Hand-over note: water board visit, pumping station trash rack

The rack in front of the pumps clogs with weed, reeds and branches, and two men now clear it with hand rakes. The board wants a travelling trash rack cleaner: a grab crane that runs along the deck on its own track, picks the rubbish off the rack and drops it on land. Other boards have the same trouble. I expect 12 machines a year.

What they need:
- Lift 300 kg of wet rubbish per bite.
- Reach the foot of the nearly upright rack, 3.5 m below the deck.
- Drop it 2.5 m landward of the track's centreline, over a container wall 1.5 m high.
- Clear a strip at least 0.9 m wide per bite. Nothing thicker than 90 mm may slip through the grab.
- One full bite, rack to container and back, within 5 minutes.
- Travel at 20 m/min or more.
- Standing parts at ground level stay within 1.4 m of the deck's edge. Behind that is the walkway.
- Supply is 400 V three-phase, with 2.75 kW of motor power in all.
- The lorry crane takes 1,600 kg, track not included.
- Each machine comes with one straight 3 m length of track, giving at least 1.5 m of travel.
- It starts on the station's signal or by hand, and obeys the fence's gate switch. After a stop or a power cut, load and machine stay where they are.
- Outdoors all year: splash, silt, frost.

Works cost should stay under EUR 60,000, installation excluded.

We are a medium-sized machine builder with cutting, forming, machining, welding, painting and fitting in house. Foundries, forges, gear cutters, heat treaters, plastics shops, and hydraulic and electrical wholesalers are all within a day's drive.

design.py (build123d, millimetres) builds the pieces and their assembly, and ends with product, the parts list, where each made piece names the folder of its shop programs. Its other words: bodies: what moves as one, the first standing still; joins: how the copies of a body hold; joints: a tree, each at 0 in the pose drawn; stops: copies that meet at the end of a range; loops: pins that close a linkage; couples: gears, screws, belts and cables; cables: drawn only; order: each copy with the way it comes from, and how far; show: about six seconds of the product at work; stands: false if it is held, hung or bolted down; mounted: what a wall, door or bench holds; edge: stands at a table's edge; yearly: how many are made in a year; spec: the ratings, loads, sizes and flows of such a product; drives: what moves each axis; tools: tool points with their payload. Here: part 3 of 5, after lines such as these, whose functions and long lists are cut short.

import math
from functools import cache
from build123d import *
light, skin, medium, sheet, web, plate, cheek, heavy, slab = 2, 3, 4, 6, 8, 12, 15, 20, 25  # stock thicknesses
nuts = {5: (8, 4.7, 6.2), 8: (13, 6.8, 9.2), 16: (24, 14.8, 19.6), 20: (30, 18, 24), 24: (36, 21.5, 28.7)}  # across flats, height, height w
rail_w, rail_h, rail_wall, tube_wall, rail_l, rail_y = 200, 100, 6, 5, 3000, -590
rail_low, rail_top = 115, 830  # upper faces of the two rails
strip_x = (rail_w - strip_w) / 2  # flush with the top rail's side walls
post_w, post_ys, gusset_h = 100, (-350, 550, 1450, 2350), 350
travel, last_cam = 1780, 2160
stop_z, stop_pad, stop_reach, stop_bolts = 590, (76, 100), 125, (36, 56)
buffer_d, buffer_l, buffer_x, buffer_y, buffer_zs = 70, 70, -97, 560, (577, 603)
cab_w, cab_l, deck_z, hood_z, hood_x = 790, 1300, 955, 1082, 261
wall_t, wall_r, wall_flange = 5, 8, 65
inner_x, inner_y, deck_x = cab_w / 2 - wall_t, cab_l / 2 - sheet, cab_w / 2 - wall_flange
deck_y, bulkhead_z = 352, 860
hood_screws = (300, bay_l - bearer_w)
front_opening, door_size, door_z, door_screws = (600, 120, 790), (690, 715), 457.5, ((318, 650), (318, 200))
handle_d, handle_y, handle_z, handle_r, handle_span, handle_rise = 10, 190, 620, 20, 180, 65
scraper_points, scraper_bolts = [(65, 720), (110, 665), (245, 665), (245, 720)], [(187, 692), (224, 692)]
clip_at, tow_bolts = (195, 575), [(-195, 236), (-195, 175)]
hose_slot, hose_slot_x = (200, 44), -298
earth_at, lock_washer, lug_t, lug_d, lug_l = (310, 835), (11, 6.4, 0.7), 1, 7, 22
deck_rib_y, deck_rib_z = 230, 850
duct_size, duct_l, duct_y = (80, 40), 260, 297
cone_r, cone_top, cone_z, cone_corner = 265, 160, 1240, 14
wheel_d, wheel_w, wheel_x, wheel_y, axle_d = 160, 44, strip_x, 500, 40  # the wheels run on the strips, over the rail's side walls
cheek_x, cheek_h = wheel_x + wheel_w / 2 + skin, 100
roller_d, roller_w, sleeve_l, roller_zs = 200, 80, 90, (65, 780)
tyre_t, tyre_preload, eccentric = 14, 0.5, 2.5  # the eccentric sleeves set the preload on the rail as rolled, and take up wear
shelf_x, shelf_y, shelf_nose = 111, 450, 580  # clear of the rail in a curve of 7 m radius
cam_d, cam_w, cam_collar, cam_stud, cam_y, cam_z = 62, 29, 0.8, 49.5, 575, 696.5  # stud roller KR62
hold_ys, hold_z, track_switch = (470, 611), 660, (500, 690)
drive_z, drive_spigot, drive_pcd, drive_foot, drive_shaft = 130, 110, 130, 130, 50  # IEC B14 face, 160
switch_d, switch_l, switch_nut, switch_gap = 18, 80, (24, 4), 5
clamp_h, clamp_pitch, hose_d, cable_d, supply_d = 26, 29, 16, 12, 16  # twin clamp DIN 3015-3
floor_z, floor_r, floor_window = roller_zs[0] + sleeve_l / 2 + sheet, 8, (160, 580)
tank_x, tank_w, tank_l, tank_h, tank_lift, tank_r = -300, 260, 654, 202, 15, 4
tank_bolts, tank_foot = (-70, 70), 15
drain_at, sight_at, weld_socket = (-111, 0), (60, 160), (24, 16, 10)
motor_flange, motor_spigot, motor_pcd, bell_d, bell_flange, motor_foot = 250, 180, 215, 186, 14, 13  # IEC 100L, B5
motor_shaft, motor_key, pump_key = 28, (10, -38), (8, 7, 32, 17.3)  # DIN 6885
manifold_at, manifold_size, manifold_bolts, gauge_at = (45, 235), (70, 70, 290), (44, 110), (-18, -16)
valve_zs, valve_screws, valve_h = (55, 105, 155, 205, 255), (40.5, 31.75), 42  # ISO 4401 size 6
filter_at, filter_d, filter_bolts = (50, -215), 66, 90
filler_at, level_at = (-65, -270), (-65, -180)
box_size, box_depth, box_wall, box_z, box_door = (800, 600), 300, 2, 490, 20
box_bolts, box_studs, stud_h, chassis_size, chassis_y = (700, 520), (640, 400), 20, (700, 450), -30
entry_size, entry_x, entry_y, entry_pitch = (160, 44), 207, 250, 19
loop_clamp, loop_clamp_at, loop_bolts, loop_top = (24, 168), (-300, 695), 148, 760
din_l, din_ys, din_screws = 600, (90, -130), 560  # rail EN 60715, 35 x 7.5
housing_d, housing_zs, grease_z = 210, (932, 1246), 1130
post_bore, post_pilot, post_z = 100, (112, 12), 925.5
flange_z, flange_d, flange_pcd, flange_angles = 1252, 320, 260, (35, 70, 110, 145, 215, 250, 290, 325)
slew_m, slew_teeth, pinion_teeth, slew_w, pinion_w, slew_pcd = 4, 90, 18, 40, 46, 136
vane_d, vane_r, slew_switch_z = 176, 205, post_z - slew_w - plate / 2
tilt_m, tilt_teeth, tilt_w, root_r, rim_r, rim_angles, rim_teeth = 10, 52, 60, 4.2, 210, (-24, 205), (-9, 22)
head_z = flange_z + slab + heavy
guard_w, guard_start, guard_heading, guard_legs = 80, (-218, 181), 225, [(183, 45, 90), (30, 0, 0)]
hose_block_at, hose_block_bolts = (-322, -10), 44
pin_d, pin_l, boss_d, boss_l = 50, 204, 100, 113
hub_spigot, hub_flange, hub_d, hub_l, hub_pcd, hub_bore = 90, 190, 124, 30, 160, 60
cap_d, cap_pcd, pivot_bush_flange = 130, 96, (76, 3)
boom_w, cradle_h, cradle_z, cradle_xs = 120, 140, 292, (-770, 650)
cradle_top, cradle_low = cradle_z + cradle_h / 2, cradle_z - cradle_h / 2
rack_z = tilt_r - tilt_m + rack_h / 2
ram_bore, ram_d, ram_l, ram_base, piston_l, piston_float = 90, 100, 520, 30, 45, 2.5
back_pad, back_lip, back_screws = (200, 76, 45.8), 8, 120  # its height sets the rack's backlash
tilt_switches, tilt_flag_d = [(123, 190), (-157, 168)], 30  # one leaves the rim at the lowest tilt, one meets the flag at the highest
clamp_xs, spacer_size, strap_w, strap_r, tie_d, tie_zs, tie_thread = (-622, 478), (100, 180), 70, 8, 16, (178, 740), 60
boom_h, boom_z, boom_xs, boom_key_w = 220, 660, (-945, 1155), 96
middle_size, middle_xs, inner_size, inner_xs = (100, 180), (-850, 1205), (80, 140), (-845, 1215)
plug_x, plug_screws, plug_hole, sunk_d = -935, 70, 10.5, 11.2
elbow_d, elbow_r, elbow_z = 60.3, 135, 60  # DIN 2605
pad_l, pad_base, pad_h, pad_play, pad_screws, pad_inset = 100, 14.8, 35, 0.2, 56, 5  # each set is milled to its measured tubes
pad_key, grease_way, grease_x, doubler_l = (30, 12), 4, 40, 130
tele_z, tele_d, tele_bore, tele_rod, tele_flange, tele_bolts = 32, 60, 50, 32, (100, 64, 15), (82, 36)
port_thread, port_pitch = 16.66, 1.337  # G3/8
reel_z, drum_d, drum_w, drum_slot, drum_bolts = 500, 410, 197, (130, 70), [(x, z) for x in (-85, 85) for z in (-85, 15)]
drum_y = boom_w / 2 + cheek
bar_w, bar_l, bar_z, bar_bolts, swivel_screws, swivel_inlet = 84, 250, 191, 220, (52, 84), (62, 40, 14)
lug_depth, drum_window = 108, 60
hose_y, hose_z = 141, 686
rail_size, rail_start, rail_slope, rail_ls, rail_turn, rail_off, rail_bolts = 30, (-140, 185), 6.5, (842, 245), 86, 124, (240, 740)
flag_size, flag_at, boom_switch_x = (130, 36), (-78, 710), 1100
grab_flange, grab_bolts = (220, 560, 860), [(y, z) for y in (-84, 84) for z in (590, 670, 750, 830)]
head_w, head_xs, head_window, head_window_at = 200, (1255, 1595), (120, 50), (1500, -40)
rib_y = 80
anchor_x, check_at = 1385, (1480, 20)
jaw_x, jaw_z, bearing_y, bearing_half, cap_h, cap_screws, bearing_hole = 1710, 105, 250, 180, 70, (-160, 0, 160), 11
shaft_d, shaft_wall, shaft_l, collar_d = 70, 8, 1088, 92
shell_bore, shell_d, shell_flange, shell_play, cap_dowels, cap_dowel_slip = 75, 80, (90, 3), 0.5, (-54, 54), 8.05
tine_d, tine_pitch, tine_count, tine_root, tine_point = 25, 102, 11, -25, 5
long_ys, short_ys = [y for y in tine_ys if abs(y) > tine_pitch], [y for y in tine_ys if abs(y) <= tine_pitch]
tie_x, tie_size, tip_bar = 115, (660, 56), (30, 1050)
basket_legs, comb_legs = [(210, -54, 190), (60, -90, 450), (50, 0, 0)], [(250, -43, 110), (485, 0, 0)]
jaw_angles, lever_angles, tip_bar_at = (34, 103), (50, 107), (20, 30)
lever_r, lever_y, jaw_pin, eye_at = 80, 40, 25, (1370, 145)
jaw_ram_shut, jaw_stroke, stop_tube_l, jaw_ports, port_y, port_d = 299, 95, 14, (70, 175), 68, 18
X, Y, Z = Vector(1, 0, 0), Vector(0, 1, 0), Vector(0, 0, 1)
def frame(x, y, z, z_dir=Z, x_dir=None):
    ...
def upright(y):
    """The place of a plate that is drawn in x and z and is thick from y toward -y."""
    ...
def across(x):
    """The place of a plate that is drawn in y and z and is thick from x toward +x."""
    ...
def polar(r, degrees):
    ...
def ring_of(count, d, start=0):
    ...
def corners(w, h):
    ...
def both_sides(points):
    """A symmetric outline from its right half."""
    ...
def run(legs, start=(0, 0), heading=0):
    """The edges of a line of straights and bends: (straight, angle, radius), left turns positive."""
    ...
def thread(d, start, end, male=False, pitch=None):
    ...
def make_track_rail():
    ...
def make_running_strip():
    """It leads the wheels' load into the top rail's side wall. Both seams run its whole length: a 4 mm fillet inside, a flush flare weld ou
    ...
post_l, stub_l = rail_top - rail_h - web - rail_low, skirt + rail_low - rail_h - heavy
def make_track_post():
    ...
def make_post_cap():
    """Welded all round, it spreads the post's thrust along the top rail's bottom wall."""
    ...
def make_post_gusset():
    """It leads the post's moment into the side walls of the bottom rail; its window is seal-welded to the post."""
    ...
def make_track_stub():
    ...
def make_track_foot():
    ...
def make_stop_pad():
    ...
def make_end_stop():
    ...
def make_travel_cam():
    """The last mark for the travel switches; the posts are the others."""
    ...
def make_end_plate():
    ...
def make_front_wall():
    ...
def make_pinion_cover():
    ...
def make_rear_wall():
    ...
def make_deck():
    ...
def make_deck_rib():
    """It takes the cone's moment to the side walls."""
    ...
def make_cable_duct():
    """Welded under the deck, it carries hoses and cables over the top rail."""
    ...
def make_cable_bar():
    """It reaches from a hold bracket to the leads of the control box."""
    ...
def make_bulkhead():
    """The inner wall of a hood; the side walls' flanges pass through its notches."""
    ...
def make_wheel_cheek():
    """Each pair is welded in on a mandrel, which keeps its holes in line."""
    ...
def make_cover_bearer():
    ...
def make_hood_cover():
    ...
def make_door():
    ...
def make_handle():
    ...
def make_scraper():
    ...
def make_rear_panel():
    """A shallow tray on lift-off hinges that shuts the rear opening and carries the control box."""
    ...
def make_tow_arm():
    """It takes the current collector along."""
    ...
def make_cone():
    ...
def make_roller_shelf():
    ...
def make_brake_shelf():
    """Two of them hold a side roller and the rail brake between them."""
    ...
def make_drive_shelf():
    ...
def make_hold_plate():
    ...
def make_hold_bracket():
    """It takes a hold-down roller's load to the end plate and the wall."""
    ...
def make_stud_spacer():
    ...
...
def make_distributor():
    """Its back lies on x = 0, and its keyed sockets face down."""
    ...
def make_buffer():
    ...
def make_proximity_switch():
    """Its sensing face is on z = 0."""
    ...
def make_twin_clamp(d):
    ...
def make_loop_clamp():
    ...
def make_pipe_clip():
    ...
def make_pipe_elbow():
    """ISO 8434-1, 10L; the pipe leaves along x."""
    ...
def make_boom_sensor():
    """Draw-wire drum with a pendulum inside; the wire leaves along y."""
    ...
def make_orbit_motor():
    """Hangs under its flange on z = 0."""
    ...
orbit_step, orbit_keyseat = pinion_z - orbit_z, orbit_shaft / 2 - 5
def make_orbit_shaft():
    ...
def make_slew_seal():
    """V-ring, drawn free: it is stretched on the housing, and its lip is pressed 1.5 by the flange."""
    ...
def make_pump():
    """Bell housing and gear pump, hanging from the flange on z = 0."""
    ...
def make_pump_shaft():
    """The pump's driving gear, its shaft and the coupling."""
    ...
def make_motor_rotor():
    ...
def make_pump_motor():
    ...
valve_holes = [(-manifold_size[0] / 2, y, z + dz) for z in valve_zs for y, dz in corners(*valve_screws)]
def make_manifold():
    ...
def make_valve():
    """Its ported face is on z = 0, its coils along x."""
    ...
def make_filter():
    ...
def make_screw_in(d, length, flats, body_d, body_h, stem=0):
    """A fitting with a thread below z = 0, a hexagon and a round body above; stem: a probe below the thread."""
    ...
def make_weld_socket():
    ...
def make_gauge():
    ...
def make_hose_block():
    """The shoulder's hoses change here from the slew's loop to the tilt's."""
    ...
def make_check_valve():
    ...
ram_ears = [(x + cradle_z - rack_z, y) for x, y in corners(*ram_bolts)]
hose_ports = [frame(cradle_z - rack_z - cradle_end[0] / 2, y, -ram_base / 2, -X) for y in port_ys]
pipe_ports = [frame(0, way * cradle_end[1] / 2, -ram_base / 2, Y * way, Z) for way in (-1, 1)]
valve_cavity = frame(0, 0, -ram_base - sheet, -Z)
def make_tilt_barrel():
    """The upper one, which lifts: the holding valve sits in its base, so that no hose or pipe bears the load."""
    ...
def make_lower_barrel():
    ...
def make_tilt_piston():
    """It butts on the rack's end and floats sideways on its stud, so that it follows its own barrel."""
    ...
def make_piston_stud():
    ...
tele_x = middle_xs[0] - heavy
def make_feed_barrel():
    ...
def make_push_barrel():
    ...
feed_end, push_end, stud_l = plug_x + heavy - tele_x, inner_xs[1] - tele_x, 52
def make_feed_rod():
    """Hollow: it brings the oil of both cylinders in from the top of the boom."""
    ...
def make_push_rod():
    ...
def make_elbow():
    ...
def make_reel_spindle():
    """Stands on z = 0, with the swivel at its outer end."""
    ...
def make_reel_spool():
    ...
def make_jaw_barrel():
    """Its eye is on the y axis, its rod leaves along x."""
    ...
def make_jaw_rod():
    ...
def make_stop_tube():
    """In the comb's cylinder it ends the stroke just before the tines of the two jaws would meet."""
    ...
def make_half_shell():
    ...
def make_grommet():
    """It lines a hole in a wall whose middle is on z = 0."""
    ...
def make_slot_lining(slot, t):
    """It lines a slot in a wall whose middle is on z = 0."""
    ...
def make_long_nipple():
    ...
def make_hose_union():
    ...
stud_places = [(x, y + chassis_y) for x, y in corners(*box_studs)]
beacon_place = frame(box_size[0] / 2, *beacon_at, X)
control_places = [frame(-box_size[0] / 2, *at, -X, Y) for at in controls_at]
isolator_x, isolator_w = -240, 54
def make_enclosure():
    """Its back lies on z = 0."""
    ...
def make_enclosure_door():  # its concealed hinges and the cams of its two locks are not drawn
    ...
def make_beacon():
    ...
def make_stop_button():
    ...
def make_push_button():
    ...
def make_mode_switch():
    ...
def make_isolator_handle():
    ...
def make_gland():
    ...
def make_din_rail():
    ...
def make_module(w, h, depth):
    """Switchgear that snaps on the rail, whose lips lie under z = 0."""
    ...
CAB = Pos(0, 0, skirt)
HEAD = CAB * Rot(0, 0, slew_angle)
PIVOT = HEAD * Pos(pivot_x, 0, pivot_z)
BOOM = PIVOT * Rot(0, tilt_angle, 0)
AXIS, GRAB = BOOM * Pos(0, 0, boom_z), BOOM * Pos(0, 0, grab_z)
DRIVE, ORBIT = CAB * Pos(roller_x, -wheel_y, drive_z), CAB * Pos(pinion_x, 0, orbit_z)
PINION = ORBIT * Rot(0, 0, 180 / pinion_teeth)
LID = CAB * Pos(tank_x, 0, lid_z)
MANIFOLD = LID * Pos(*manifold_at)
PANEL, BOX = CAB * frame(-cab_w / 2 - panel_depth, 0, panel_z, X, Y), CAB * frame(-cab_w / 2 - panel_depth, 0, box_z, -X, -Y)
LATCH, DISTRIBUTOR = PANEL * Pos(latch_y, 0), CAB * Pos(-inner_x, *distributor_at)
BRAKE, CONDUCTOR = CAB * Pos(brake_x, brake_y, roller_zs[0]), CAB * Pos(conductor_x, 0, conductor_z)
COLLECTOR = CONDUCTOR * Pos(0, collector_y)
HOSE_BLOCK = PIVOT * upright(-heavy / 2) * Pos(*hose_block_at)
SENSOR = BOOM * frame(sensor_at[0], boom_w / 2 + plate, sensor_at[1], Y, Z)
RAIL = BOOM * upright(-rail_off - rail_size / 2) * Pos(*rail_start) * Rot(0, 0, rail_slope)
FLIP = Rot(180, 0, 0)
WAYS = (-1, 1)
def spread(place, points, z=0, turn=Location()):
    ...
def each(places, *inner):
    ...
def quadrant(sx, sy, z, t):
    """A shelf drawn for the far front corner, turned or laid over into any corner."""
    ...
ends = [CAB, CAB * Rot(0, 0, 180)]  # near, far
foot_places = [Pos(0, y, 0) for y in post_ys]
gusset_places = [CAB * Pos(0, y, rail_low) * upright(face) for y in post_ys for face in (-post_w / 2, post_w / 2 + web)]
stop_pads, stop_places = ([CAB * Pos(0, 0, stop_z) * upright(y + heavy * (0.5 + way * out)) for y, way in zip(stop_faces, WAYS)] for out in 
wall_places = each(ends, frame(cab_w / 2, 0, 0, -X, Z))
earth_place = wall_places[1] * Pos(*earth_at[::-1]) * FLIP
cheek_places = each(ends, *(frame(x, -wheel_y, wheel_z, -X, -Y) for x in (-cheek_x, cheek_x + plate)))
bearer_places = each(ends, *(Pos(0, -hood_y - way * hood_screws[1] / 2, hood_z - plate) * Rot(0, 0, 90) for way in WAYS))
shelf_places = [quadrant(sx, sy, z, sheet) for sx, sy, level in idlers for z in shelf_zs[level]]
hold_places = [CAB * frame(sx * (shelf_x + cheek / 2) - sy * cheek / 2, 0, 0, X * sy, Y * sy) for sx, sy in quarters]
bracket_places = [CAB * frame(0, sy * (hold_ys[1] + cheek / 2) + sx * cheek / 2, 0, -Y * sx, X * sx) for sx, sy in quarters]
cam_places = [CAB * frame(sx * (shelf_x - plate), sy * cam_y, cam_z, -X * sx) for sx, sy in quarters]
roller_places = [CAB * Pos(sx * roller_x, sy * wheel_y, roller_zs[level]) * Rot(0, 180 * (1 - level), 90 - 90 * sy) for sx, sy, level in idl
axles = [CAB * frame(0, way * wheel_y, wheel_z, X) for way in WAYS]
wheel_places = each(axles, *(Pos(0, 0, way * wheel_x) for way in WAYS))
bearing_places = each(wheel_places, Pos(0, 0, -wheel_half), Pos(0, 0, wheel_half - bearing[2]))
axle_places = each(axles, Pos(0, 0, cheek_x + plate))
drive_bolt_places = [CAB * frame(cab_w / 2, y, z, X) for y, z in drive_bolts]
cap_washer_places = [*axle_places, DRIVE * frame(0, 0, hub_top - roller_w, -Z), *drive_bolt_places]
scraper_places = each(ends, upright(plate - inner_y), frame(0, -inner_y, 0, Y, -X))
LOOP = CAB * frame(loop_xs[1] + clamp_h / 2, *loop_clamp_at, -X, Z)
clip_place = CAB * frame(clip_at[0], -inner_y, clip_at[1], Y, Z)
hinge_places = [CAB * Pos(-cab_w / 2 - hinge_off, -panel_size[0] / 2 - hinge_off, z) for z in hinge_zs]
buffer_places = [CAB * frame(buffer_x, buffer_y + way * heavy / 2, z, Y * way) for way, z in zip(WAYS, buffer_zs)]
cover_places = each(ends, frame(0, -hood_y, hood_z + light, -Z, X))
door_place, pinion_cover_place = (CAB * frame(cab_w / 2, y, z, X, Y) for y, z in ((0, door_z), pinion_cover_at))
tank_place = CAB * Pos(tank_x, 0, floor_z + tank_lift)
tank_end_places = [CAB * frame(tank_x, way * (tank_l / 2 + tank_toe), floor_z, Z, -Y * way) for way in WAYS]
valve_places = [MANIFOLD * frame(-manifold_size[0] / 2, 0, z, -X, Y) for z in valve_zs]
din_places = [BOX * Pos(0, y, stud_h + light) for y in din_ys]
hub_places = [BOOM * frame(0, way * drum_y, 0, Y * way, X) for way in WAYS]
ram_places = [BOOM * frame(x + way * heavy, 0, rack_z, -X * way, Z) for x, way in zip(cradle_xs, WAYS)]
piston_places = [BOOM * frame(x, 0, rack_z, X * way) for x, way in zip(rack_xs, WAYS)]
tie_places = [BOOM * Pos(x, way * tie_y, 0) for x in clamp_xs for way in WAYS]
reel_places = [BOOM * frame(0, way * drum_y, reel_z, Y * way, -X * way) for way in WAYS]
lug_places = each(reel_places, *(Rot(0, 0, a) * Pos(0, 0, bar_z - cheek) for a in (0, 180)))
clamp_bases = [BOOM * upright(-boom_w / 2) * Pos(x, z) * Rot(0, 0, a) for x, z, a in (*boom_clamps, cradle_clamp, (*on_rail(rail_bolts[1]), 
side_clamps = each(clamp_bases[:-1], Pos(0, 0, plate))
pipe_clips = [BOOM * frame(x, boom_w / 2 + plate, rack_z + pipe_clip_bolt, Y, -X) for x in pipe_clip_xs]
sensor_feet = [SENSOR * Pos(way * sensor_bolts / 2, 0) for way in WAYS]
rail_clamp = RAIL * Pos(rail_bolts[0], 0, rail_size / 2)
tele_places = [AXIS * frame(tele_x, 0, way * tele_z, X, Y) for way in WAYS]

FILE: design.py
tilt_faces, boom_switch_z = (tilt_w / 2 + switch_gap, tilt_w / 2 + cheek + switch_gap), flag_at[1] - flag_size[1] / 2 - switch_gap
switch_places = [*(CAB * frame(post_w / 2 + 8, way * track_switch[0], track_switch[1], X) for way in WAYS),
                 *(end * frame(0, -vane_r - switch_gap, slew_switch_z, -Y) for end in ends),
                 *(BOOM * frame(x, -y, z, -Y) for (x, z), y in zip(tilt_switches, tilt_faces)),
                 BOOM * frame(boom_switch_x, flag_at[0] - sheet / 2, boom_switch_z, -Z)]

nut_seats = [*[shelf_x - post_w / 2 - 8 - switch_nut[1]] * 2, *[deck_rib_y + plate - vane_r - switch_gap] * 2,
             *(drum_y - y for y in tilt_faces), boom_switch_z - boom_z + heavy]


def pad_places(mouth, tail, outer_h):
    """Top and bottom pad in the outer tube's mouth, then those on the inner tube's tail."""
    roof = outer_h / 2 - tube_wall
    return [AXIS * frame(x, 0, up * z, Z * up, X) for x, z in ((mouth - pad_l / 2, roof), (tail + pad_inset + pad_l / 2, roof - pad_play)) for up in (1, -1)]


wide_pads, narrow_pads = pad_places(boom_xs[1], middle_xs[0], boom_h), pad_places(middle_xs[1], inner_xs[0], middle_size[1])
mouth_pads = [*wide_pads[:2], *narrow_pads[:2]]
tail_screw_places = each([*wide_pads[2:], *narrow_pads[2:]], *(Pos(way * pad_screws / 2, 0) for way in WAYS))
nipple_places = [*each(hub_places, Pos(0, 0, hub_l + sheet)), BOOM * Pos(0, 0, cradle_top),
                 wide_pads[1] * Pos(grease_x, 0, tube_wall + plate), narrow_pads[1] * Pos(grease_x, 0, tube_wall + (boom_h - middle_size[1]) / 2)]
sides = [GRAB, GRAB * FLIP]  # basket, comb
jaws = [side * Pos(jaw_x, 0, jaw_z) * Rot(0, -a, 0) for side, a in zip(sides, jaw_angles)]
levers = [side * Pos(jaw_x, 0, jaw_z) * Rot(0, -a, 0) for side, a in zip(sides, lever_angles)]
rod_eyes = [Vector(jaw_x, jaw_z) + Vector(*polar(lever_r, a)) for a in lever_angles]
ram_lines = [eye - Vector(*eye_at) for eye in rod_eyes]
jaw_barrels = [side * Pos(eye_at[0], 0, eye_at[1]) * Rot(0, -math.degrees(math.atan2(line.Y, line.X)), 0) for side, line in zip(sides, ram_lines)]
jaw_rods = [place * Pos(line.length, 0, 0) for place, line in zip(jaw_barrels, ram_lines)]
pin_places = [*each(jaw_barrels, frame(0, rib_y + web, 0, Y)), *each(jaw_rods, frame(0, lever_y + plate, 0, Y))]
pin_washer_places = [*pin_places, PINION * Pos(0, 0, orbit_step + pinion_w)]
bearing_plate_places = [GRAB * frame(jaw_x, way * (bearing_y + heavy / 2) - heavy / 2, 0, Y, Z) for way in WAYS]
shell_places = [place * Pos(x, 0, heavy / 2) * Rot(0, 0, a) for a in (180, 0) for place in bearing_plate_places for x, _ in jaw_seats]
anchor_places = [BOOM * frame(anchor_x + (way < 0) * plate, 0, hose_z, X * way, Y * way) for way in WAYS]
check_place = GRAB * frame(check_at[0], sheet - head_w / 2, check_at[1], Y, X)


def tip_bar_place(jaw, legs, distance):
    """On the inner side of the tines' last straight."""
    last = run(legs)[-1]
    along = last % 0
    inward = Vector(along.Y, -along.X)
    at = last @ 0 + along * distance + inward * (tine_d / 2)
    return jaw * frame(at.X, 0, at.Y, (inward.X, 0, inward.Y), (along.X, 0, along.Y))


def on_din(rail, *xs):
    return [din_places[rail] * Pos(x, 0, 7.5) for x in xs]


def copies(piece, places):
    return [place * piece for place in places]


if __name__ == "__main__":
    assembly = Compound(children=[
        *copies(make_track_foot(), foot_places),  # Track foot
        *copies(make_track_stub(), each(foot_places, frame(0, 0, heavy, X, Z))),  # Track stub
        *copies(make_track_rail(), [CAB * frame(0, rail_y, z - rail_h / 2, Z, Y) for z in (rail_low, rail_top)]),  # Track rail
        *copies(make_running_strip(), [CAB * frame(way * strip_x, rail_y, rail_top, Z, Y) for way in WAYS]),  # Running strip
        *copies(make_track_post(), [CAB * frame(0, y, rail_low, Y, Z) for y in post_ys]),  # Track post
        *copies(make_post_cap(), [CAB * Pos(0, y, rail_low + post_l) for y in post_ys]),  # Post cap
        *copies(make_post_gusset(), gusset_places),  # Post gusset
        CAB * Pos(0, last_cam, 0) * across(post_w / 2 - sheet) * make_travel_cam(),  # Travel cam-1
        CONDUCTOR * make_conductor_rail(),  # Conductor rail-1
        *copies(make_bolt(8, 16), each([CONDUCTOR], *hanger_places)),  # Hanger bolt
        COLLECTOR * make_collector(),  # Collector-1
        COLLECTOR * gland_place * make_gland(),  # Supply gland-1
        *copies(make_stop_pad(), stop_pads),  # Stop pad
        *copies(make_end_stop(), stop_places),  # End stop
        *copies(make_bolt(12, 35), [*spread(stop_places[0], corners(*stop_bolts), heavy), *spread(stop_places[1], corners(*stop_bolts), 0, FLIP)]),  # Stop bolt
        CAB * Pos(0, 0, deck_z - plate) * make_deck(),  # Deck-1
        *copies(make_deck_rib(), each(ends, upright(-deck_rib_y))),  # Deck rib
        *copies(make_slew_stop(), [CAB * frame(0, 0, slew_switch_z - medium - way * heavy / 2, Z * way, X) for way in WAYS]),  # Slew stop
        *copies(make_cable_duct(), each(ends, Pos(0, -duct_y, deck_z - plate - duct_size[1] / 2))),  # Cable duct
        CAB * Pos(0, 0, housing_zs[0]) * make_slew_housing(),  # Slew housing-1
        CAB * frame(0, 0, cone_z, -Z, X) * make_cone(),  # Cone-1
        *copies(make_bulkhead(), each(ends, upright(-deck_y))),  # Bulkhead
        *copies(make_end_plate(), each(ends, upright(-inner_y))),  # End plate
        wall_places[0] * make_front_wall(),  # Front wall-1
        wall_places[1] * make_rear_wall(),  # Rear wall-1
        *copies(make_wheel_cheek(), cheek_places),  # Wheel cheek
        *copies(make_cover_bearer(), bearer_places),  # Cover bearer
        *copies(make_brake_shelf(), shelf_places[:2]),  # Brake shelf
        *copies(make_roller_shelf(), shelf_places[2:]),  # Roller shelf
        quadrant(1, -1, drive_z - plate, plate) * make_drive_shelf(),  # Drive shelf-1
        *copies(make_hold_plate(), hold_places),  # Hold plate
        *copies(make_hold_bracket(), bracket_places),  # Hold bracket
        CAB * upright(buffer_y + heavy / 2) * make_buffer_arm(),  # Buffer arm-1
        CAB * Pos(-inner_x, 0, floor_z - wall_t) * make_bay_floor(),  # Bay floor-1
        ORBIT * make_motor_shelf(),  # Motor shelf-1
        *copies(make_load_wheel(), wheel_places),  # Load wheel
        *copies(make_bearing_outer(), bearing_places),  # Bearing outer ring
        *copies(make_bearing_inner(), bearing_places),  # Bearing inner ring
        *copies(make_wheel_spacer(), each(axles, Pos(0, 0, wheel_half - wheel_x + 0.3))),  # Wheel spacer
        *copies(make_wheel_washer(), each(axles, Pos(0, 0, -cheek_x), Pos(0, 0, cheek_x - skin))),  # Wheel washer
        *copies(make_wheel_axle(), axle_places),  # Wheel axle
        *copies(make_cap_washer(), cap_washer_places),  # Cap washer
        *copies(make_bolt(12, 25), each(cap_washer_places[:3], Pos(0, 0, sheet))),  # Axle bolt
        *copies(make_side_roller(), roller_places),  # Side roller
        *copies(make_tyre(), roller_places),  # Roller tyre
        *copies(make_roller_sleeve(), roller_places),  # Roller sleeve
        *copies(make_bolt(20, 130), each(roller_places, Pos(0, eccentric, sleeve_l / 2 + sheet))),  # Roller bolt
        *copies(make_lock_nut(20), each(roller_places, frame(0, eccentric, -sleeve_l / 2 - sheet, -Z))),  # Roller nut
        *copies(make_cam_stud(), cam_places),  # Hold-down stud
        *copies(make_cam_ring(), each(cam_places, Pos(0, 0, cam_collar))),  # Hold-down roller
        *copies(make_stud_spacer(), each(cam_places, Pos(0, 0, -plate))),  # Stud spacer
        *copies(make_nut(24, *nuts[24][:2]), each(cam_places, frame(0, 0, -plate - cheek, -Z))),  # Stud nut
        DRIVE * make_gearmotor(),  # Travel gearmotor-1
        DRIVE * make_gearmotor_shaft(),  # Travel shaft-1
        DRIVE * Pos(drive_keyseat, 0, hub_top - roller_w / 2) * make_key(*drive_key[:3]),  # Travel key-1
        DRIVE * Pos(0, 0, hub_top - roller_w / 2) * make_drive_wheel(),  # Drive wheel-1
        DRIVE * Pos(0, 0, hub_top - roller_w / 2) * make_tyre(),  # Drive tyre-1
        *copies(make_bolt(8, 25), spread(DRIVE, ring_of(4, drive_pcd, 45), -plate, FLIP)),  # Gearmotor bolt
        *copies(make_drive_spacer(), each(drive_bolt_places, frame(0, 0, -wall_t, -Z))),  # Drive spacer
        *copies(make_bolt(12, 90), each(drive_bolt_places, Pos(0, 0, sheet))),  # Drive bolt
        BRAKE * make_rail_brake(),  # Rail brake-1
        BRAKE * make_brake_shoe(),  # Brake shoe-1
        *copies(make_bolt(12, 20), [BRAKE * hole * Pos(0, 0, sheet) for hole in brake_holes]),  # Brake bolt
        *copies(make_buffer(), buffer_places),  # Buffer
        *copies(make_scraper(), scraper_places),  # Scraper
        *copies(make_bolt(10, 16), each(ends, *(frame(x, -cab_l / 2, z, -Y) for x, z in both_sides(scraper_bolts)))),  # Scraper bolt
        *copies(make_twin_clamp(hose_d), [*side_clamps, rail_clamp]),  # Hose clamp
        clip_place * make_twin_clamp(cable_d),  # Cable clamp-1
        clip_place * frame(0, 0, -sheet, -Z) * make_bolt(8, 45),  # Clip bolt-1
        clip_place * Pos(0, 0, clamp_h) * make_lock_nut(8),  # Clip nut-1
        LOOP * Pos(0, 0, -plate) * make_cable_bar(),  # Cable bar-1
        LOOP * make_loop_clamp(),  # Loop clamp-1
        *copies(make_bolt(8, 35), spread(LOOP, [(0, way * loop_bolts / 2) for way in WAYS], clamp_h)),  # Loop bolt
        CAB * upright(web - inner_y) * make_tow_arm(),  # Tow arm-1
        *copies(make_bolt(8, 16), [*(CAB * frame(x, -cab_l / 2, z, -Y) for x, z in tow_bolts), *(COLLECTOR * hole * Pos(0, 0, web) for hole in collector_holes)]),  # Tow bolt
        DISTRIBUTOR * make_distributor(),  # Plug box-1
        *copies(make_bolt(6, 16), [DISTRIBUTOR * hole * Pos(0, 0, wall_t) for hole in distributor_holes]),  # Plug box bolt
        *copies(make_proximity_switch(), switch_places),  # Proximity switch
        *copies(make_nut(switch_d, *switch_nut), [place * Pos(0, 0, z) for place, z in zip(switch_places, nut_seats)]),  # Switch nut
        CAB * Pos(hose_slot_x, 0, deck_z - plate / 2) * make_slot_lining(hose_slot, plate),  # Edge trim-1
        earth_place * make_lock_washer(),  # Earth lock washer-1
        earth_place * Pos(0, 0, lock_washer[2]) * make_earth_lug(),  # Earth lug-1
        earth_place * Pos(0, 0, lock_washer[2] + lug_t) * make_bolt(6, 8),  # Earth screw-1
        *copies(make_hood_cover(), cover_places),  # Hood cover
        door_place * make_door(),  # Door-1

        *copies(make_handle(), [CAB * frame(cab_w / 2 + light, way * handle_y, handle_z, Y, Z) for way in WAYS]),  # Handle
        *copies(make_button_screw(8, 12), [p for cover in cover_places for p in spread(cover, corners(*hood_screws), 0, FLIP)]),  # Cover screw
        *copies(make_button_screw(6, 10), [CAB * frame(cab_w / 2 + light, y, z, X) for y, z in both_sides(door_screws)]),  # Door screw
        pinion_cover_place * make_pinion_cover(),  # Pinion cover-1
        pinion_cover_place * Pos(0, 0, skin) * make_bolt(8, 12),  # Pinion cover bolt-1
        tank_place * make_tank_body(),  # Tank body-1
        tank_place * Pos(0, 0, tank_h) * make_tank_rim(),  # Tank rim-1
        *copies(make_weld_socket(), each([tank_place], *tank_ports)),  # Weld socket
        tank_place * tank_ports[0] * Pos(0, 0, weld_socket[2]) * make_screw_in(16, 9, 22, 12, 1),  # Drain plug-1
        tank_place * tank_ports[1] * Pos(0, 0, weld_socket[2]) * make_screw_in(16, 9, 22, 17, 1),  # Sight glass-1
        *copies(make_tank_end(), tank_end_places),  # Tank end
        LID * Pos(0, 0, -plate) * make_tank_lid(),  # Tank lid-1
        *copies(make_bolt(6, 20), spread(LID, lid_bolts)),  # Lid bolt
        *copies(make_bolt(6, 10), each(tank_end_places, *(Pos(tank_foot, x, skin) for x in tank_bolts))),  # Tank bolt
        LID * make_pump(),  # Pump-1
        LID * make_pump_shaft(),  # Pump shaft-1
        LID * Pos(0, 0, bell_flange) * make_pump_motor(),  # Pump motor-1
        LID * Pos(0, 0, bell_flange) * make_motor_rotor(),  # Pump motor rotor-1
        LID * Pos(motor_key[0], 0, bell_flange + motor_key[1]) * make_key(*pump_key[:3]),  # Pump key-1
        *copies(make_bolt(12, 40), spread(LID, ring_of(4, motor_pcd, 45), bell_flange + motor_foot)),  # Pump bolt
        MANIFOLD * make_manifold(),  # Manifold-1
        *copies(make_bolt(8, 25), spread(LID, manifold_feet, plate)),  # Manifold bolt
        *copies(make_valve(), valve_places),  # Valve
        *copies(make_cap_screw(5, 50), [p for valve in valve_places for p in spread(valve, corners(*valve_screws), valve_h)]),  # Valve screw
        MANIFOLD * Pos(*gauge_at, manifold_size[2]) * make_gauge(),  # Gauge-1
        MANIFOLD * frame(manifold_size[0] / 2, 0, valve_zs[-1], X) * make_screw_in(12, 12, 24, 27, 45),  # Pressure switch-1
        LID * Pos(*filter_at) * make_filter(),  # Return filter-1
        *copies(make_bolt(8, 20), spread(LID, filter_feet, 10)),  # Filter bolt
        LID * Pos(*filler_at) * make_screw_in(20, 12, 27, 60, 40),  # Filler-1
        LID * Pos(*level_at) * make_screw_in(20, 12, 27, 30, 35, 130),  # Level switch-1
        PANEL * make_rear_panel(),  # Rear panel-1
        *copies(make_hinge_pin(), hinge_places),  # Hinge pin
        *copies(make_hinge_socket(), each(hinge_places, Rot(0, 0, 90))),  # Hinge socket
        LATCH * make_latch_housing(),  # Latch housing-1
        LATCH * make_latch_cam(),  # Latch cam-1
        LATCH * FLIP * make_nut(switch_d, *switch_nut),  # Latch nut-1
        BOX * make_enclosure(),  # Control box-1
        BOX * Pos(entry_x, entry_y, (box_wall - skin) / 2) * Rot(0, 0, 90) * make_slot_lining(entry_size, box_wall + skin),  # Cable entry-1
        *copies(make_bolt(8, 16), spread(BOX, corners(*box_bolts), box_wall)),  # Box bolt
        *copies(make_lock_nut(8), spread(BOX, corners(*box_bolts), -skin, FLIP)),  # Box nut
        BOX * Pos(0, 0, stud_h) * make_chassis_plate(),  # Chassis plate-1
        *copies(make_bolt(8, 12), spread(BOX, stud_places, stud_h + light)),  # Chassis bolt
        *copies(make_din_rail(), din_places),  # Mounting rail
        *copies(make_cap_screw(5, 12), each(din_places, *(Pos(way * din_screws / 2, 0, 1) for way in WAYS))),  # Rail screw
        *copies(make_lock_nut(5), each(din_places, *(frame(way * din_screws / 2, 0, -light, -Z) for way in WAYS))),  # Rail nut
        *copies(make_module(60, 120, 115), on_din(0, -235)),  # Power supply
        *copies(make_module(190, 100, 75), on_din(0, -30)),  # Controller
        *copies(make_module(23, 100, 115), on_din(0, -170)),  # Safety relay
        *copies(make_module(180, 100, 72), on_din(0, 183)),  # Terminals
        *copies(make_module(isolator_w, 85, 75), on_din(1, isolator_x)),  # Isolator
        *copies(make_module(72, 85, 70), on_din(1, -170)),  # Residual-current breaker
        *copies(make_module(45, 90, 95), on_din(1, -100, -50)),  # Motor breaker
        *copies(make_module(45, 78, 90), on_din(1, 140, 190, 240)),  # Contactor
        *copies(make_module(50, 90, 60), on_din(1, 45)),  # Box heater
        BOX * beacon_place * make_beacon(),  # Beacon-1
        BOX * Pos(0, 0, box_depth) * make_enclosure_door(),  # Box door-1
        BOX * control_places[0] * make_stop_button(),  # Stop button-1
        BOX * control_places[1] * make_push_button(),  # Reset button-1
        BOX * control_places[2] * make_push_button(),  # Start button-1
        BOX * control_places[3] * make_mode_switch(),  # Mode switch-1
        BOX * control_places[4] * make_screw_in(22, 14, 27, 26, 20),  # Pendant socket-1
        BOX * control_places[5] * make_isolator_handle(),  # Isolator handle-1
        *copies(make_slew_bush(), [CAB * frame(0, 0, z, Z * way) for z, way in zip(housing_zs, (1, -1))]),  # Slew bush
        CAB * Pos(0, 0, cone_z) * make_slew_seal(),  # Slew seal-1
        CAB * frame(0, housing_d / 2, grease_z, Y) * make_long_nipple(),  # Slew nipple-1
        CAB * Pos(0, 0, post_z) * make_king_post(),  # King post-1
        HEAD * Pos(0, 0, flange_z) * make_post_flange(),  # Post flange-1
        *copies(make_round(12, 0, 30), spread(HEAD, dowel_at, flange_z + slab - 15)),  # Dowel
        CAB * Pos(0, 0, post_z - slew_w) * make_slew_wheel(),  # Slew wheel-1
        CAB * Pos(0, 0, post_z - slew_w - plate) * make_slew_vane(),  # Slew vane-1
        *copies(make_bolt(12, 70), spread(CAB, ring_of(8, slew_pcd), post_z - slew_w - plate, FLIP)),  # Slew wheel bolt
        ORBIT * make_orbit_motor(),  # Slew motor-1
        PINION * make_orbit_shaft(),  # Slew motor shaft-1
        PINION * Pos(orbit_keyseat, 0, orbit_step + pinion_w / 2) * make_key(*pinion_key[:3]),  # Pinion key-1
        PINION * Pos(0, 0, orbit_step) * make_slew_pinion(),  # Slew pinion-1
        *copies(make_bolt(12, 30), spread(ORBIT, orbit_bolts, -14, FLIP)),  # Slew motor bolt
        HEAD * Pos(0, 0, flange_z + slab) * make_head_flange(),  # Head flange-1
        *copies(make_bolt(16, 40), spread(HEAD, flange_bolts, head_z)),  # Head bolt
        PIVOT * upright(heavy / 2) * make_sector_web(),  # Sector web-1
        PIVOT * upright(tilt_w / 2) * Rot(0, 0, rim_turn) * make_sector_rim(),  # Sector rim-1
        PIVOT * upright(-tilt_w / 2) * Rot(0, 0, rim_turn) * Pos(*rim_holes[3]) * make_tilt_flag(),  # Tilt flag-1
        PIVOT * upright(tilt_w / 2) * Rot(0, 0, rim_turn) * Pos(*rim_holes[3]) * FLIP * make_bolt(8, 70),  # Flag bolt-1
        PIVOT * upright(boss_l / 2) * make_pivot_boss(),  # Pivot boss-1
        *copies(make_head_rib(), [HEAD * frame(-way * plate / 2, way * heavy / 2, head_z, X * way, Y * way) for way in WAYS]),  # Head rib
        PIVOT * Pos(guard_start[0], 0, guard_start[1]) * Rot(0, -guard_heading, 0) * make_gear_guard(),  # Gear guard-1
        HOSE_BLOCK * make_hose_block(),  # Hose block-1
        *copies(make_cap_screw(8, 60), spread(HOSE_BLOCK, [(0, way * hose_block_bolts / 2) for way in WAYS], 45)),  # Hose block screw
        PIVOT * upright(pin_l / 2) * make_pivot_pin(),  # Pivot pin-1
        PIVOT * frame(pin_d / 2 - dimple + 35, -lock_offset, 0, X) * make_cap_screw(12, 35),  # Lock screw-1
        BOOM * Pos(0, 0, cradle_z) * make_cradle_tube(),  # Cradle tube-1
        *copies(make_cradle_end(), [BOOM * frame(x, 0, cradle_z, X * way, Z) for x, way in zip(cradle_xs, WAYS)]),  # Cradle end
        *copies(make_cradle_plate(), [BOOM * upright(y) for y in (-boom_w / 2, drum_y)]),  # Cradle plate
        *copies(make_boom_spacer(), [BOOM * frame(x, 0, cradle_top, Y, Z) for x in clamp_xs]),  # Boom spacer
        *copies(make_pivot_hub(), hub_places),  # Pivot hub
        *copies(make_pivot_bush(), each(hub_places, Pos(0, 0, -cheek))),  # Pivot bush
        *copies(make_bolt(10, 25), [p for hub in hub_places for p in spread(hub, ring_of(8, hub_pcd, 22.5), plate)]),  # Hub bolt
        *copies(make_pivot_cap(), each(hub_places, Pos(0, 0, hub_l))),  # Pivot cap
        *copies(make_cap_screw(8, 16), [p for hub in hub_places for p in spread(hub, ring_of(4, cap_pcd), hub_l + sheet)]),  # Pivot cap screw
        *copies(make_screw_in(6, 5.5, 7, 6, 2), nipple_places),  # Grease nipple
        BOOM * Pos(0, 0, cradle_top - sheet) * make_back_pad(),  # Back pad-1
        *copies(make_bolt(10, 25), [BOOM * Pos(way * back_screws / 2, 0, cradle_top) for way in WAYS]),  # Back pad bolt
        BOOM * Pos(0, 0, rack_z) * make_rack(),  # Rack-1
        ram_places[0] * make_tilt_barrel(),  # Tilt barrel-1
        ram_places[1] * make_lower_barrel(),  # Lower barrel-1
        *copies(make_tilt_piston(), piston_places),  # Tilt piston
        *copies(make_piston_stud(), piston_places),  # Piston stud
        *copies(make_cap_screw(12, 50), [p for ram in ram_places for p in spread(ram, ram_ears, -ram_base, FLIP)]),  # Tilt barrel screw
        ram_places[0] * valve_cavity * make_screw_in(20, 35, 27, 24, 18),  # Holding valve-1
        *copies(make_screw_in(port_thread, 10, 22, 20, 25), each(ram_places[:1], *hose_ports)),  # Hose fitting
        *copies(make_pipe_elbow(), [ram * port for ram, port in zip(ram_places, pipe_ports)]),  # Pipe elbow
        *copies(make_pipe_clip(), pipe_clips),  # Pipe clip
        *copies(make_strap(), [BOOM * frame(x, 0, boom_z + boom_h / 2 + sheet, -Z, Y) for x in clamp_xs]),  # Strap
        *copies(make_tie_rod(), each(tie_places, Pos(0, 0, tie_zs[0]))),  # Tie rod
        *copies(make_clamp_plate(), [BOOM * Pos(x, 0, cradle_low - heavy) for x in clamp_xs]),  # Clamp plate
        *copies(make_lock_nut(16), each(tie_places, frame(0, 0, cradle_low - heavy, -Z))),  # Tie nut
        *copies(make_drum_back(), reel_places),  # Drum back
        *copies(make_drum(), [place * Pos(0, 0, light) * Rot(0, 0, 90 + way * (90 - drum_window)) for place, way in zip(reel_places, WAYS)]),  # Drum
        *copies(make_bolt(8, 16), [p for reel in reel_places for p in spread(reel, drum_bolts, light)]),  # Drum bolt
        *copies(make_reel_spindle(), each(reel_places, Pos(0, 0, light))),  # Reel spindle
        *copies(make_reel_spool(), each(reel_places, Pos(0, 0, light))),  # Reel spool
        *copies(make_reel_bar(), each(reel_places, Pos(0, 0, bar_z))),  # Reel bar
        *copies(make_drum_lug(), lug_places),  # Drum lug
        *copies(make_bolt(8, 16), [*each(lug_places, frame(0, drum_d / 2, cheek / 2, Y)), *each(lug_places, Pos(0, bar_bolts / 2, cheek + sheet))]),  # Reel bar bolt
        *copies(make_sunk_screw(), [p for reel in reel_places for p in spread(reel, corners(*swivel_screws), bar_z + sheet)]),  # Swivel screw
        RAIL * make_hose_rail(),  # Hose rail-1
        RAIL * Pos(rail_ls[0], 0) * Rot(0, 0, rail_turn) * Pos(rail_ls[1], 0) * Rot(0, 0, 180) * make_rail_return(),  # Rail return-1
        RAIL * frame(rail_bolts[0], 0, -rail_size / 2, -Z) * make_short_standoff(),  # Short standoff-1
        RAIL * frame(rail_bolts[1], 0, -rail_size / 2, -Z) * make_long_standoff(),  # Long standoff-1
        rail_clamp * Pos(0, 0, clamp_h) * make_bolt(8, 120),  # Long rail bolt-1
        RAIL * Pos(rail_bolts[1], 0, rail_size / 2) * make_bolt(8, 90),  # Short rail bolt-1
        *copies(make_clamp_base(), [*clamp_bases, *each([*pipe_clips, *sensor_feet], Pos(0, 0, -plate))]),  # Clamp base
        *copies(make_bolt(8, 35), each([*side_clamps, *pipe_clips], Pos(0, 0, clamp_h))),  # Clamp bolt
        SENSOR * make_boom_sensor(),  # Boom sensor-1
        *copies(make_bolt(8, 16), each(sensor_feet, Pos(0, 0, sheet))),  # Sensor bolt
        AXIS * make_boom_tube(),  # Boom tube-1
        wide_pads[1] * Pos(0, 0, tube_wall) * make_mouth_doubler(),  # Mouth doubler-1
        AXIS * Pos(clamp_xs[1], 0, -boom_h / 2 - plate) * make_boom_key(),  # Boom key-1
        BOOM * Pos(boom_switch_x, flag_at[0] - sheet / 2, boom_z - heavy) * make_switch_lug(),  # Switch lug-1
        AXIS * across(plug_x) * make_boom_plug(),  # Boom plug-1
        AXIS * frame(plug_x, 0, elbow_z - elbow_r, -X, -Y) * make_elbow(),  # Hose elbow-1
        *copies(make_bolt(10, 20), each([AXIS], *plug_bolts)),  # Plug bolt
        AXIS * make_middle_tube(),  # Middle tube-1
        AXIS * across(middle_xs[1] - heavy) * make_mouth_collar(),  # Mouth collar-1
        AXIS * across(tele_x) * make_tail_plate(),  # Tail plate-1
        AXIS * make_inner_tube(),  # Inner tube-1
        BOOM * across(inner_xs[1]) * make_boom_flange(),  # Boom flange-1
        BOOM * frame(inner_xs[1], *flag_at, -Y, X) * make_switch_flag(),  # Switch flag-1
        *copies(make_wide_pad(), wide_pads),  # Wide pad
        *copies(make_narrow_pad(), narrow_pads),  # Narrow pad
        *copies(make_sunk_screw(), each(mouth_pads, *(Pos(0, way * pad_screws / 2, tube_wall) for way in WAYS))),  # Mouth screw
        *copies(make_screw_plug(), each(mouth_pads, Pos(0, 0, tube_wall))),  # Pad plug
        *copies(make_pad_sleeve(), each(tail_screw_places, Pos(0, 0, -pad_base))),  # Pad sleeve
        *copies(make_tail_washer(), each(tail_screw_places, Pos(0, 0, -pad_sink[1]))),  # Tail washer
        *copies(make_cap_screw(5, 12), each(tail_screw_places, Pos(0, 0, tail_washer[2] - pad_sink[1]))),  # Tail screw
        tele_places[0] * make_feed_barrel(),  # Feed barrel-1
        tele_places[0] * make_feed_rod(),  # Feed rod-1
        tele_places[1] * make_push_barrel(),  # Push barrel-1
        tele_places[1] * make_push_rod(),  # Push rod-1
        *copies(make_cap_screw(8, 30), spread(AXIS * across(tele_x), tail_bolts, -tele_flange[2], FLIP)),  # Barrel screw
        *copies(make_lock_nut(24), [tele_places[0] * frame(0, 0, feed_end - heavy, -Z), tele_places[1] * Pos(0, 0, push_end + heavy)]),  # Rod nut
        BOOM * across(head_xs[0] - heavy) * make_head_plate(),  # Head plate-1
        *copies(make_bolt(16, 40), spread(BOOM * across(inner_xs[1]), grab_bolts, 0, FLIP)),  # Grab bolt
        GRAB * make_head_box(),  # Head box-1
        GRAB * frame(head_xs[1] + web, 0, 0, -X, Y) * make_head_tray(),  # Head tray-1
        *copies(make_head_cheek(), each(sides, upright(-rib_y), upright(rib_y + web))),  # Head cheek
        *copies(make_head_gusset(), each(sides, Pos(0, 0, rib_y), Pos(0, 0, -rib_y - web))),  # Head gusset
        *copies(make_hose_anchor(), anchor_places),  # Hose anchor
        *copies(make_hose_union(), [BOOM * frame(anchor_x, way * hose_y, hose_z, -X, Y) for way in WAYS]),  # Hose union
        *copies(make_grommet(), [GRAB * Pos(x, y, z - math.copysign(sheet / 2, z)) for x, y, z in head_ports]),  # Grommet
        check_place * make_check_valve(),  # Check valve-1
        check_place * frame(0, 0, -sheet, -Z) * make_bolt(10, 20),  # Check valve bolt-1
        *copies(make_bearing_plate(), bearing_plate_places),  # Bearing plate
        *copies(make_bearing_cap(), bearing_plate_places),  # Bearing cap
        *copies(make_round(8, 0, 24), each(bearing_plate_places, *(frame(x, -plate, heavy / 2, Y) for x in cap_dowels))),  # Cap dowel
        *copies(make_half_shell(), shell_places),  # Half shell
        *copies(make_cap_screw(10, 130), each(bearing_plate_places, *(frame(x, -bearing_h - web, heavy / 2, -Y) for x in cap_screws))),  # Bearing screw
        *copies(make_jaw_shaft(), jaws),  # Jaw shaft
        *copies(make_shaft_plug(), each(jaws, *(frame(0, way * shaft_l / 2, 0, Y * way, -X * way) for way in WAYS))),  # Shaft plug
        *copies(make_shaft_collar(), each(jaws, *(frame(0, way * (bearing_y + heavy + shell_flange[1] + 0.3), 0, Y * way) for way in WAYS))),  # Shaft collar
        *copies(make_jaw_lever(), each(levers, upright(-lever_y), upright(lever_y + plate))),  # Jaw lever
        *copies(make_tine_tie(), each(jaws, across(tie_x))),  # Tine tie
        *copies(make_basket_tine(), [jaws[0] * upright(y) for y in long_ys]),  # Basket tine
        *copies(make_short_basket_tine(), [jaws[0] * upright(y) for y in short_ys]),  # Short basket tine
        *copies(make_comb_tine(), [jaws[1] * upright(y) for y in long_ys]),  # Comb tine
        *copies(make_short_comb_tine(), [jaws[1] * upright(y) for y in short_ys]),  # Short comb tine
        *copies(make_tip_bar(), [tip_bar_place(*row) for row in zip(jaws, (basket_legs, comb_legs), tip_bar_at)]),  # Tip bar
        *copies(make_jaw_barrel(), [jaw_barrels[0], jaw_barrels[1] * FLIP]),  # Jaw barrel
        *copies(make_jaw_rod(), jaw_rods),  # Jaw rod
        jaw_barrels[1] * frame(90 + jaw_stroke, 0, 0, -X) * make_stop_tube(),  # Stop tube-1
        *copies(make_eye_pin(), pin_places[:2]),  # Eye pin
        *copies(make_lever_pin(), pin_places[2:]),  # Lever pin
        *copies(make_pin_washer(), pin_washer_places),  # Pin washer
        *copies(make_bolt(8, 16), each(pin_washer_places, Pos(0, 0, skin))),  # Pin bolt
    ])


# ---------------------------------------------------------------- product
GREEN, BROWN, HEAD_BROWN, GREY, ZINC = "#36443f paint", "#7a6250 paint", "#6c625d paint", "#4b5450 paint", "zinc steel"
S235, S355, C45 = "mild steel S235", "structural steel S355", "steel C45"


def made(material, finish, *names):
    return {name: {"folder": name.lower().replace(" ", "_"), "material": material, "finish": finish} for name in names}


def standard(what, *names):
    return {name: {"bought": what} for name in names}


def bought(what, finish, grams, *threads, material="steel"):
    return {"bought": what, "finish": finish, "material": material, "grams": grams, **({"threads": list(threads)} if threads else {})}


def sunk(d, places, depth, pitch=None):
    """Tapped holes of a bought unit, each down the z of its place."""
    return [thread(d, p.position, (p * Pos(0, 0, -depth)).position, pitch=pitch) for p in places]


def stud(d, z0, z1, pitch=None):
    return thread(d, (0, 0, z0), (0, 0, z1), True, pitch)


GEARMOTOR = "planetary geared brake motor 400 V 0.55 kW with built-in encoder, 33:1, 43 rpm, 115 N m, shaft 50 for 30 kN of radial load"
ORBITAL = "orbital hydraulic motor 315 cm3, SAE A, shaft 32, with cross-port relief at 120 bar, holding valves and a two-channel pulse sensor"
TILT_RAM = "pair of single-acting hydraulic cylinders 90 x 418 with floating pistons for a rack drive, 250 bar"
TELE_RAM = "twin hydraulic cylinder 50/32 x 1500 + 1700 with welded link pipes, hollow feed rod and hose-burst valve, 250 bar"
JAW_RAM = "hydraulic cylinder 50/30 x 95 with stainless rod and self-lubricating eyes, 200 bar"
ROLLER = "polyurethane wheel 200 x 80 on ball bearings and an eccentric sleeve, for 1,600 kg rolling and 2,400 kg standing"
DRIVE_WHEEL = "polyurethane drive wheel 200 x 80, bore 50 with keyway, for 1,600 kg rolling and 2,400 kg standing"
CAM, REEL = "stud track roller KR62", "spring hose reel with swivel, 6.5 m of DN8 hose, 200 bar"
RAIL_BRAKE = "hydraulic brake cylinder with rail shoe, applied by disc springs with 6 kN, released at 60 bar"
CONDUCTORS = "enclosed conductor rail, ten poles, 500 V 40 A, 3 m, with end feed and collector trolley"
HINGE, QUARTER_TURN = "weld-on lift-off hinge 20 x 120", "quarter-turn latch M18x1 with detent, for an 8 mm square key"
MAIN_SWITCH = "main switch, three poles, 400 V 25 A, with side shaft and lockable handle"
PUMP, MOTOR = "gear pump 4 cm3, 250 bar, with bell housing and coupling for IEC 100L", "three-phase motor IEC 100L V1, 400 V 2.2 kW, 1420 rpm"
BEARING, ENCLOSURE = "ball bearing 6208-2RS, 40 x 80 x 18", "steel enclosure 800 x 600 x 300 with hinged door and two cam locks, IP65"

# 42CrMo4 and 420 are bought quenched and tempered. Screws are of class 8.8, socket screws of 10.9;
# those in tapped holes are set with locking compound, which also seals the ones in the tank's lid.
pieces = {
    **made(S235, GREY, "Travel cam"),
    **made(S355, GREY, "Track foot", "Track stub", "Track rail", "Running strip", "Track post", "Post cap", "Post gusset", "Stop pad", "End stop"),
    **made(S235, GREEN, "Cone", "Bulkhead", "Front wall", "Rear wall", "Wheel cheek", "Cover bearer", "Bay floor", "Motor shelf", "Slew vane", "Slew stop", "Cable duct", "Tow arm",
           "Cable bar", "Hood cover", "Door", "Handle", "Pinion cover", "Rear panel", "Tank body", "Tank end", "Tank rim", "Tank lid",
           "Gear guard", "Tilt flag", "Drum", "Drum back", "Switch lug", "Clamp base"),
    **made(S355, GREEN, "Deck", "Deck rib", "End plate", "Roller shelf", "Brake shelf", "Drive shelf", "Hold plate", "Hold bracket", "Buffer arm",
           "Slew housing", "King post", "Post flange", "Head flange", "Sector web", "Pivot boss", "Head rib",
           "Cradle tube", "Cradle end", "Cradle plate", "Boom spacer", "Pivot hub", "Clamp plate", "Boom tube", "Mouth doubler", "Boom key", "Boom plug"),
    **made(S355, HEAD_BROWN, "Middle tube", "Mouth collar", "Tail plate", "Inner tube", "Boom flange", "Switch flag", "Head plate", "Head box", "Head cheek", "Head gusset",
           "Hose anchor", "Bearing plate", "Bearing cap"),
    **made(S235, HEAD_BROWN, "Head tray"),
    **made(S355, BROWN, "Jaw shaft", "Shaft plug", "Jaw lever", "Tine tie", "Basket tine", "Short basket tine", "Comb tine", "Short comb tine", "Tip bar"),
    **made(S235, ZINC, "Wheel spacer", "Wheel washer", "Stud spacer", "Cap washer", "Pin washer", "Drive spacer", "Scraper", "Chassis plate", "Pivot cap", "Strap", "Reel bar", "Drum lug",
           "Hose rail", "Rail return", "Short standoff", "Long standoff", "Pad sleeve"),
    **made(S355, ZINC, "Tie rod"),
    **made(C45, ZINC, "Load wheel", "Wheel axle"),
    **made(C45, "blackened steel", "Slew wheel"),
    **made("case-hardening steel 16MnCr5", "blackened steel", "Slew pinion"),
    **made("alloy steel 42CrMo4", "blackened steel", "Rack", "Sector rim"),
    **made("stainless steel 420", "stainless steel", "Pivot pin", "Eye pin", "Lever pin"),
    **made("stainless steel 304", "stainless steel", "Shaft collar"),
    **made("phosphor bronze", "bronze", "Slew bush", "Pivot bush", "Back pad"),
    **made("acetal (POM)", "black plastic", "Wide pad", "Narrow pad"),
    **standard("ISO4017 M6x8", "Earth screw"),
    **standard("ISO4017 M6x10", "Tank bolt"),
    **standard("ISO4017 M6x16", "Plug box bolt"),
    **standard("ISO4017 M6x20", "Lid bolt"),
    **standard("ISO4017 M8x12", "Chassis bolt", "Pinion cover bolt"),
    **standard("ISO4017 M8x16", "Box bolt", "Drum bolt", "Reel bar bolt", "Pin bolt", "Hanger bolt", "Tow bolt", "Sensor bolt"),
    **standard("ISO4017 M8x20", "Filter bolt"),
    **standard("ISO4017 M8x25", "Gearmotor bolt", "Manifold bolt"),
    **standard("ISO4017 M8x35", "Clamp bolt", "Loop bolt"),
    **standard("ISO4017 M8x45", "Clip bolt"),
    **standard("ISO4017 M8x70", "Flag bolt"),
    **standard("ISO4017 M8x90", "Short rail bolt"),
    **standard("ISO4017 M8x120", "Long rail bolt"),
    **standard("ISO4017 M10x16", "Scraper bolt"),
    **standard("ISO4017 M10x20", "Plug bolt", "Check valve bolt"),
    **standard("ISO4017 M10x25", "Hub bolt", "Back pad bolt"),
    **standard("ISO4017 M12x20", "Brake bolt"),
    **standard("ISO4017 M12x25", "Axle bolt"),
    **standard("ISO4017 M12x30", "Slew motor bolt"),
    **standard("ISO4017 M12x35", "Stop bolt"),
    **standard("ISO4017 M12x40", "Pump bolt"),
    **standard("ISO4017 M12x70", "Slew wheel bolt"),
    **standard("ISO4017 M12x90", "Drive bolt"),
    **standard("ISO4017 M16x40", "Head bolt", "Grab bolt"),
    **standard("ISO4017 M20x130", "Roller bolt"),
    **standard("ISO4762 M5x12", "Rail screw", "Tail screw"),
    **standard("ISO4762 M5x50", "Valve screw"),
    **standard("ISO4762 M8x16", "Pivot cap screw"),
    **standard("ISO4762 M8x30", "Barrel screw"),
    **standard("ISO4762 M8x60", "Hose block screw"),
    **standard("ISO4762 M10x130", "Bearing screw"),
    **standard("ISO4762 M12x35", "Lock screw"),
    **standard("ISO4762 M12x50", "Tilt barrel screw"),
    **standard("ISO7380 M6x10", "Door screw"),
    **standard("ISO7380 M8x12", "Cover screw"),
    **standard("ISO10642 M5x16", "Mouth screw", "Swivel screw"),
    **standard("ISO7040 M5", "Rail nut"),
    **standard("ISO7040 M8", "Clip nut", "Box nut"),
    **standard("ISO7040 M16", "Tie nut"),
    **standard("ISO7040 M20", "Roller nut"),
    **standard("ISO7040 M24", "Rod nut"),

    **standard("ISO4032 M24x1.5", "Stud nut"),
    **standard("ISO7089 M5", "Tail washer"),
    **standard("ISO2338 8x24", "Cap dowel"),
    **standard("ISO2338 12x30", "Dowel"),
    "Bearing outer ring": bought(BEARING, "steel", 230),
    "Bearing inner ring": bought(BEARING, "steel", 140),
    "Side roller": bought(ROLLER, "#3a3d40 paint", 6300, material="cast iron"),
    "Roller tyre": bought(ROLLER, "#a8552f plastic", 780, material="TPU"),
    "Roller sleeve": bought(ROLLER, "steel", 650),
    "Drive wheel": bought(DRIVE_WHEEL, "#3a3d40 paint", 6300, material="cast iron"),
    "Drive tyre": bought(DRIVE_WHEEL, "#a8552f plastic", 780, material="TPU"),
    "Hold-down stud": bought(CAM, "steel", 350, stud(24, 25 - cam_stud, -cam_stud, 1.5)),
    "Hold-down roller": bought(CAM, "steel", 450),
    "Travel gearmotor": bought(GEARMOTOR, "#777c7e paint", 29000, *sunk(8, spread(Pos(), ring_of(4, drive_pcd, 45), 0, FLIP), 15), *sunk(12, [frame(*p, X) for p in drive_pads], 24)),
    "Travel shaft": bought(GEARMOTOR, "steel", 2800, *sunk(12, [frame(0, 0, hub_top - roller_w + 0.5, -Z)], 26)),
    "Rail brake": bought(RAIL_BRAKE, "#3a3d40 paint", 5000, *sunk(12, brake_holes, 18)),
    "Brake shoe": bought(RAIL_BRAKE, "steel", 1800),
    "Conductor rail": bought(CONDUCTORS, "grey plastic", 7500, material="PVC"),
    "Collector": bought(CONDUCTORS, "black plastic", 1100, *sunk(8, collector_holes, 14), *sunk(25, [gland_place], 14, 1.5), material="PA6 V0"),
    "Plug box": bought("passive distributor 24 V with 22 sockets M12 and two M23, IP67", "black plastic", 1100, *sunk(6, distributor_holes, 14), material="PA6 V0"),
    "Hinge pin": bought(HINGE, GREEN, 170, material=S235),
    "Hinge socket": bought(HINGE, GREEN, 120, material=S235),
    "Latch housing": bought(QUARTER_TURN, ZINC, 130, stud(switch_d, skin, -8, 1)),
    "Latch cam": bought(QUARTER_TURN, ZINC, 100),
    "Weld socket": bought("weld-on socket M16x1.5", GREEN, 20, thread(16, (0, 0, 0), (0, 0, weld_socket[2]), pitch=1.5), material=S235),
    "Drain plug": bought("magnetic drain plug M16x1.5 with seal", ZINC, 45, stud(16, 0, -9, 1.5)),
    "Sight glass": bought("oil sight glass M16x1.5 with seal", "brass", 35, stud(16, 0, -9, 1.5), material="brass"),
    "Travel key": bought("parallel key DIN 6885 A 14 x 9 x 70", "steel", 66),
    "Pinion key": bought("parallel key DIN 6885 A 10 x 8 x 40", "steel", 24),
    "Pump key": bought("parallel key DIN 6885 A 8 x 7 x 32", "steel", 13),
    "Earth lock washer": bought("serrated lock washer DIN 6798 A 6.4", ZINC, 0.4),
    "Earth lug": bought("ring cable lug DIN 46234, 6 mm2 for M6", "nickel", 2.5, material="copper"),
    "Grommet": bought("rubber grommet for an 18 hole in 6 plate", "black rubber", 3, material="rubber EPDM"),
    "Edge trim": bought("rubber edge trim for 12 plate, 450 long", "black rubber", 40, material="rubber EPDM"),
    "Cable entry": bought("rubber cable entry for a 200 x 44 slot", "black rubber", 90, material="rubber EPDM"),  # its membrane, which seals and grips each lead, is drawn open
    "Buffer": bought("cellular polyurethane buffer 70 x 70 with M12 stud, 250 J", "black rubber", 250, stud(12, 0, -18), material="TPU"),
    "Hose clamp": bought("twin hose clamp DIN 3015-3, 16 mm", "#8f9694 plastic", 60, material="PA6"),
    "Cable clamp": bought("twin clamp DIN 3015-3, 12 mm", "#8f9694 plastic", 60, material="PA6"),
    "Loop clamp": bought("strain relief cable clamp, seven ways, 5 to 16 mm", "#8f9694 plastic", 90, material="PA6"),
    "Pipe clip": bought("pipe clamp DIN 3015-1, 10 mm", "#8f9694 plastic", 35, material="PA6"),
    "Boom sensor": bought("boom length and angle sensor, draw wire 5 m, 24 V, twice 4 to 20 mA, IP67", "#3a3d40 paint", 1100, material="aluminium"),
    "Proximity switch": bought("inductive proximity switch M18x1, range 12 mm, 24 V PNP, IP67", "nickel", 70, stud(18, 0, switch_l - 10, 1), material="brass"),
    **{name: bought("lock nut M18x1", "nickel", 7, thread(switch_d, (0, 0, 0), (0, 0, switch_nut[1]), pitch=1), material="brass") for name in ("Switch nut", "Latch nut")},
    "Pump": bought(PUMP, "aluminium", 4300, material="aluminium"),
    "Pump shaft": bought(PUMP, "steel", 1200),
    "Pump motor": bought(MOTOR, "#2f5a48 paint", 17000),
    "Pump motor rotor": bought(MOTOR, "steel", 7000),
    "Manifold": bought("five-station manifold ISO 4401 size 6 with relief valve at 220 bar, port reliefs, throttles and a counterbalance cartridge", "aluminium", 4200,
                       *sunk(5, [frame(*p, -X) for p in valve_holes], 12),
                       *sunk(12, [Pos(*gauge_at, manifold_size[2]), frame(manifold_size[0] / 2, 0, valve_zs[-1], X)], 14, 1.5), material="aluminium"),
    "Valve": bought("4/3 solenoid valve ISO 4401 size 6, 24 V 30 W", "#3a3d40 paint", 1900),
    "Gauge": bought("pressure gauge 63 mm, 315 bar, M12x1.5", "stainless steel", 210, stud(12, 0, -12, 1.5)),
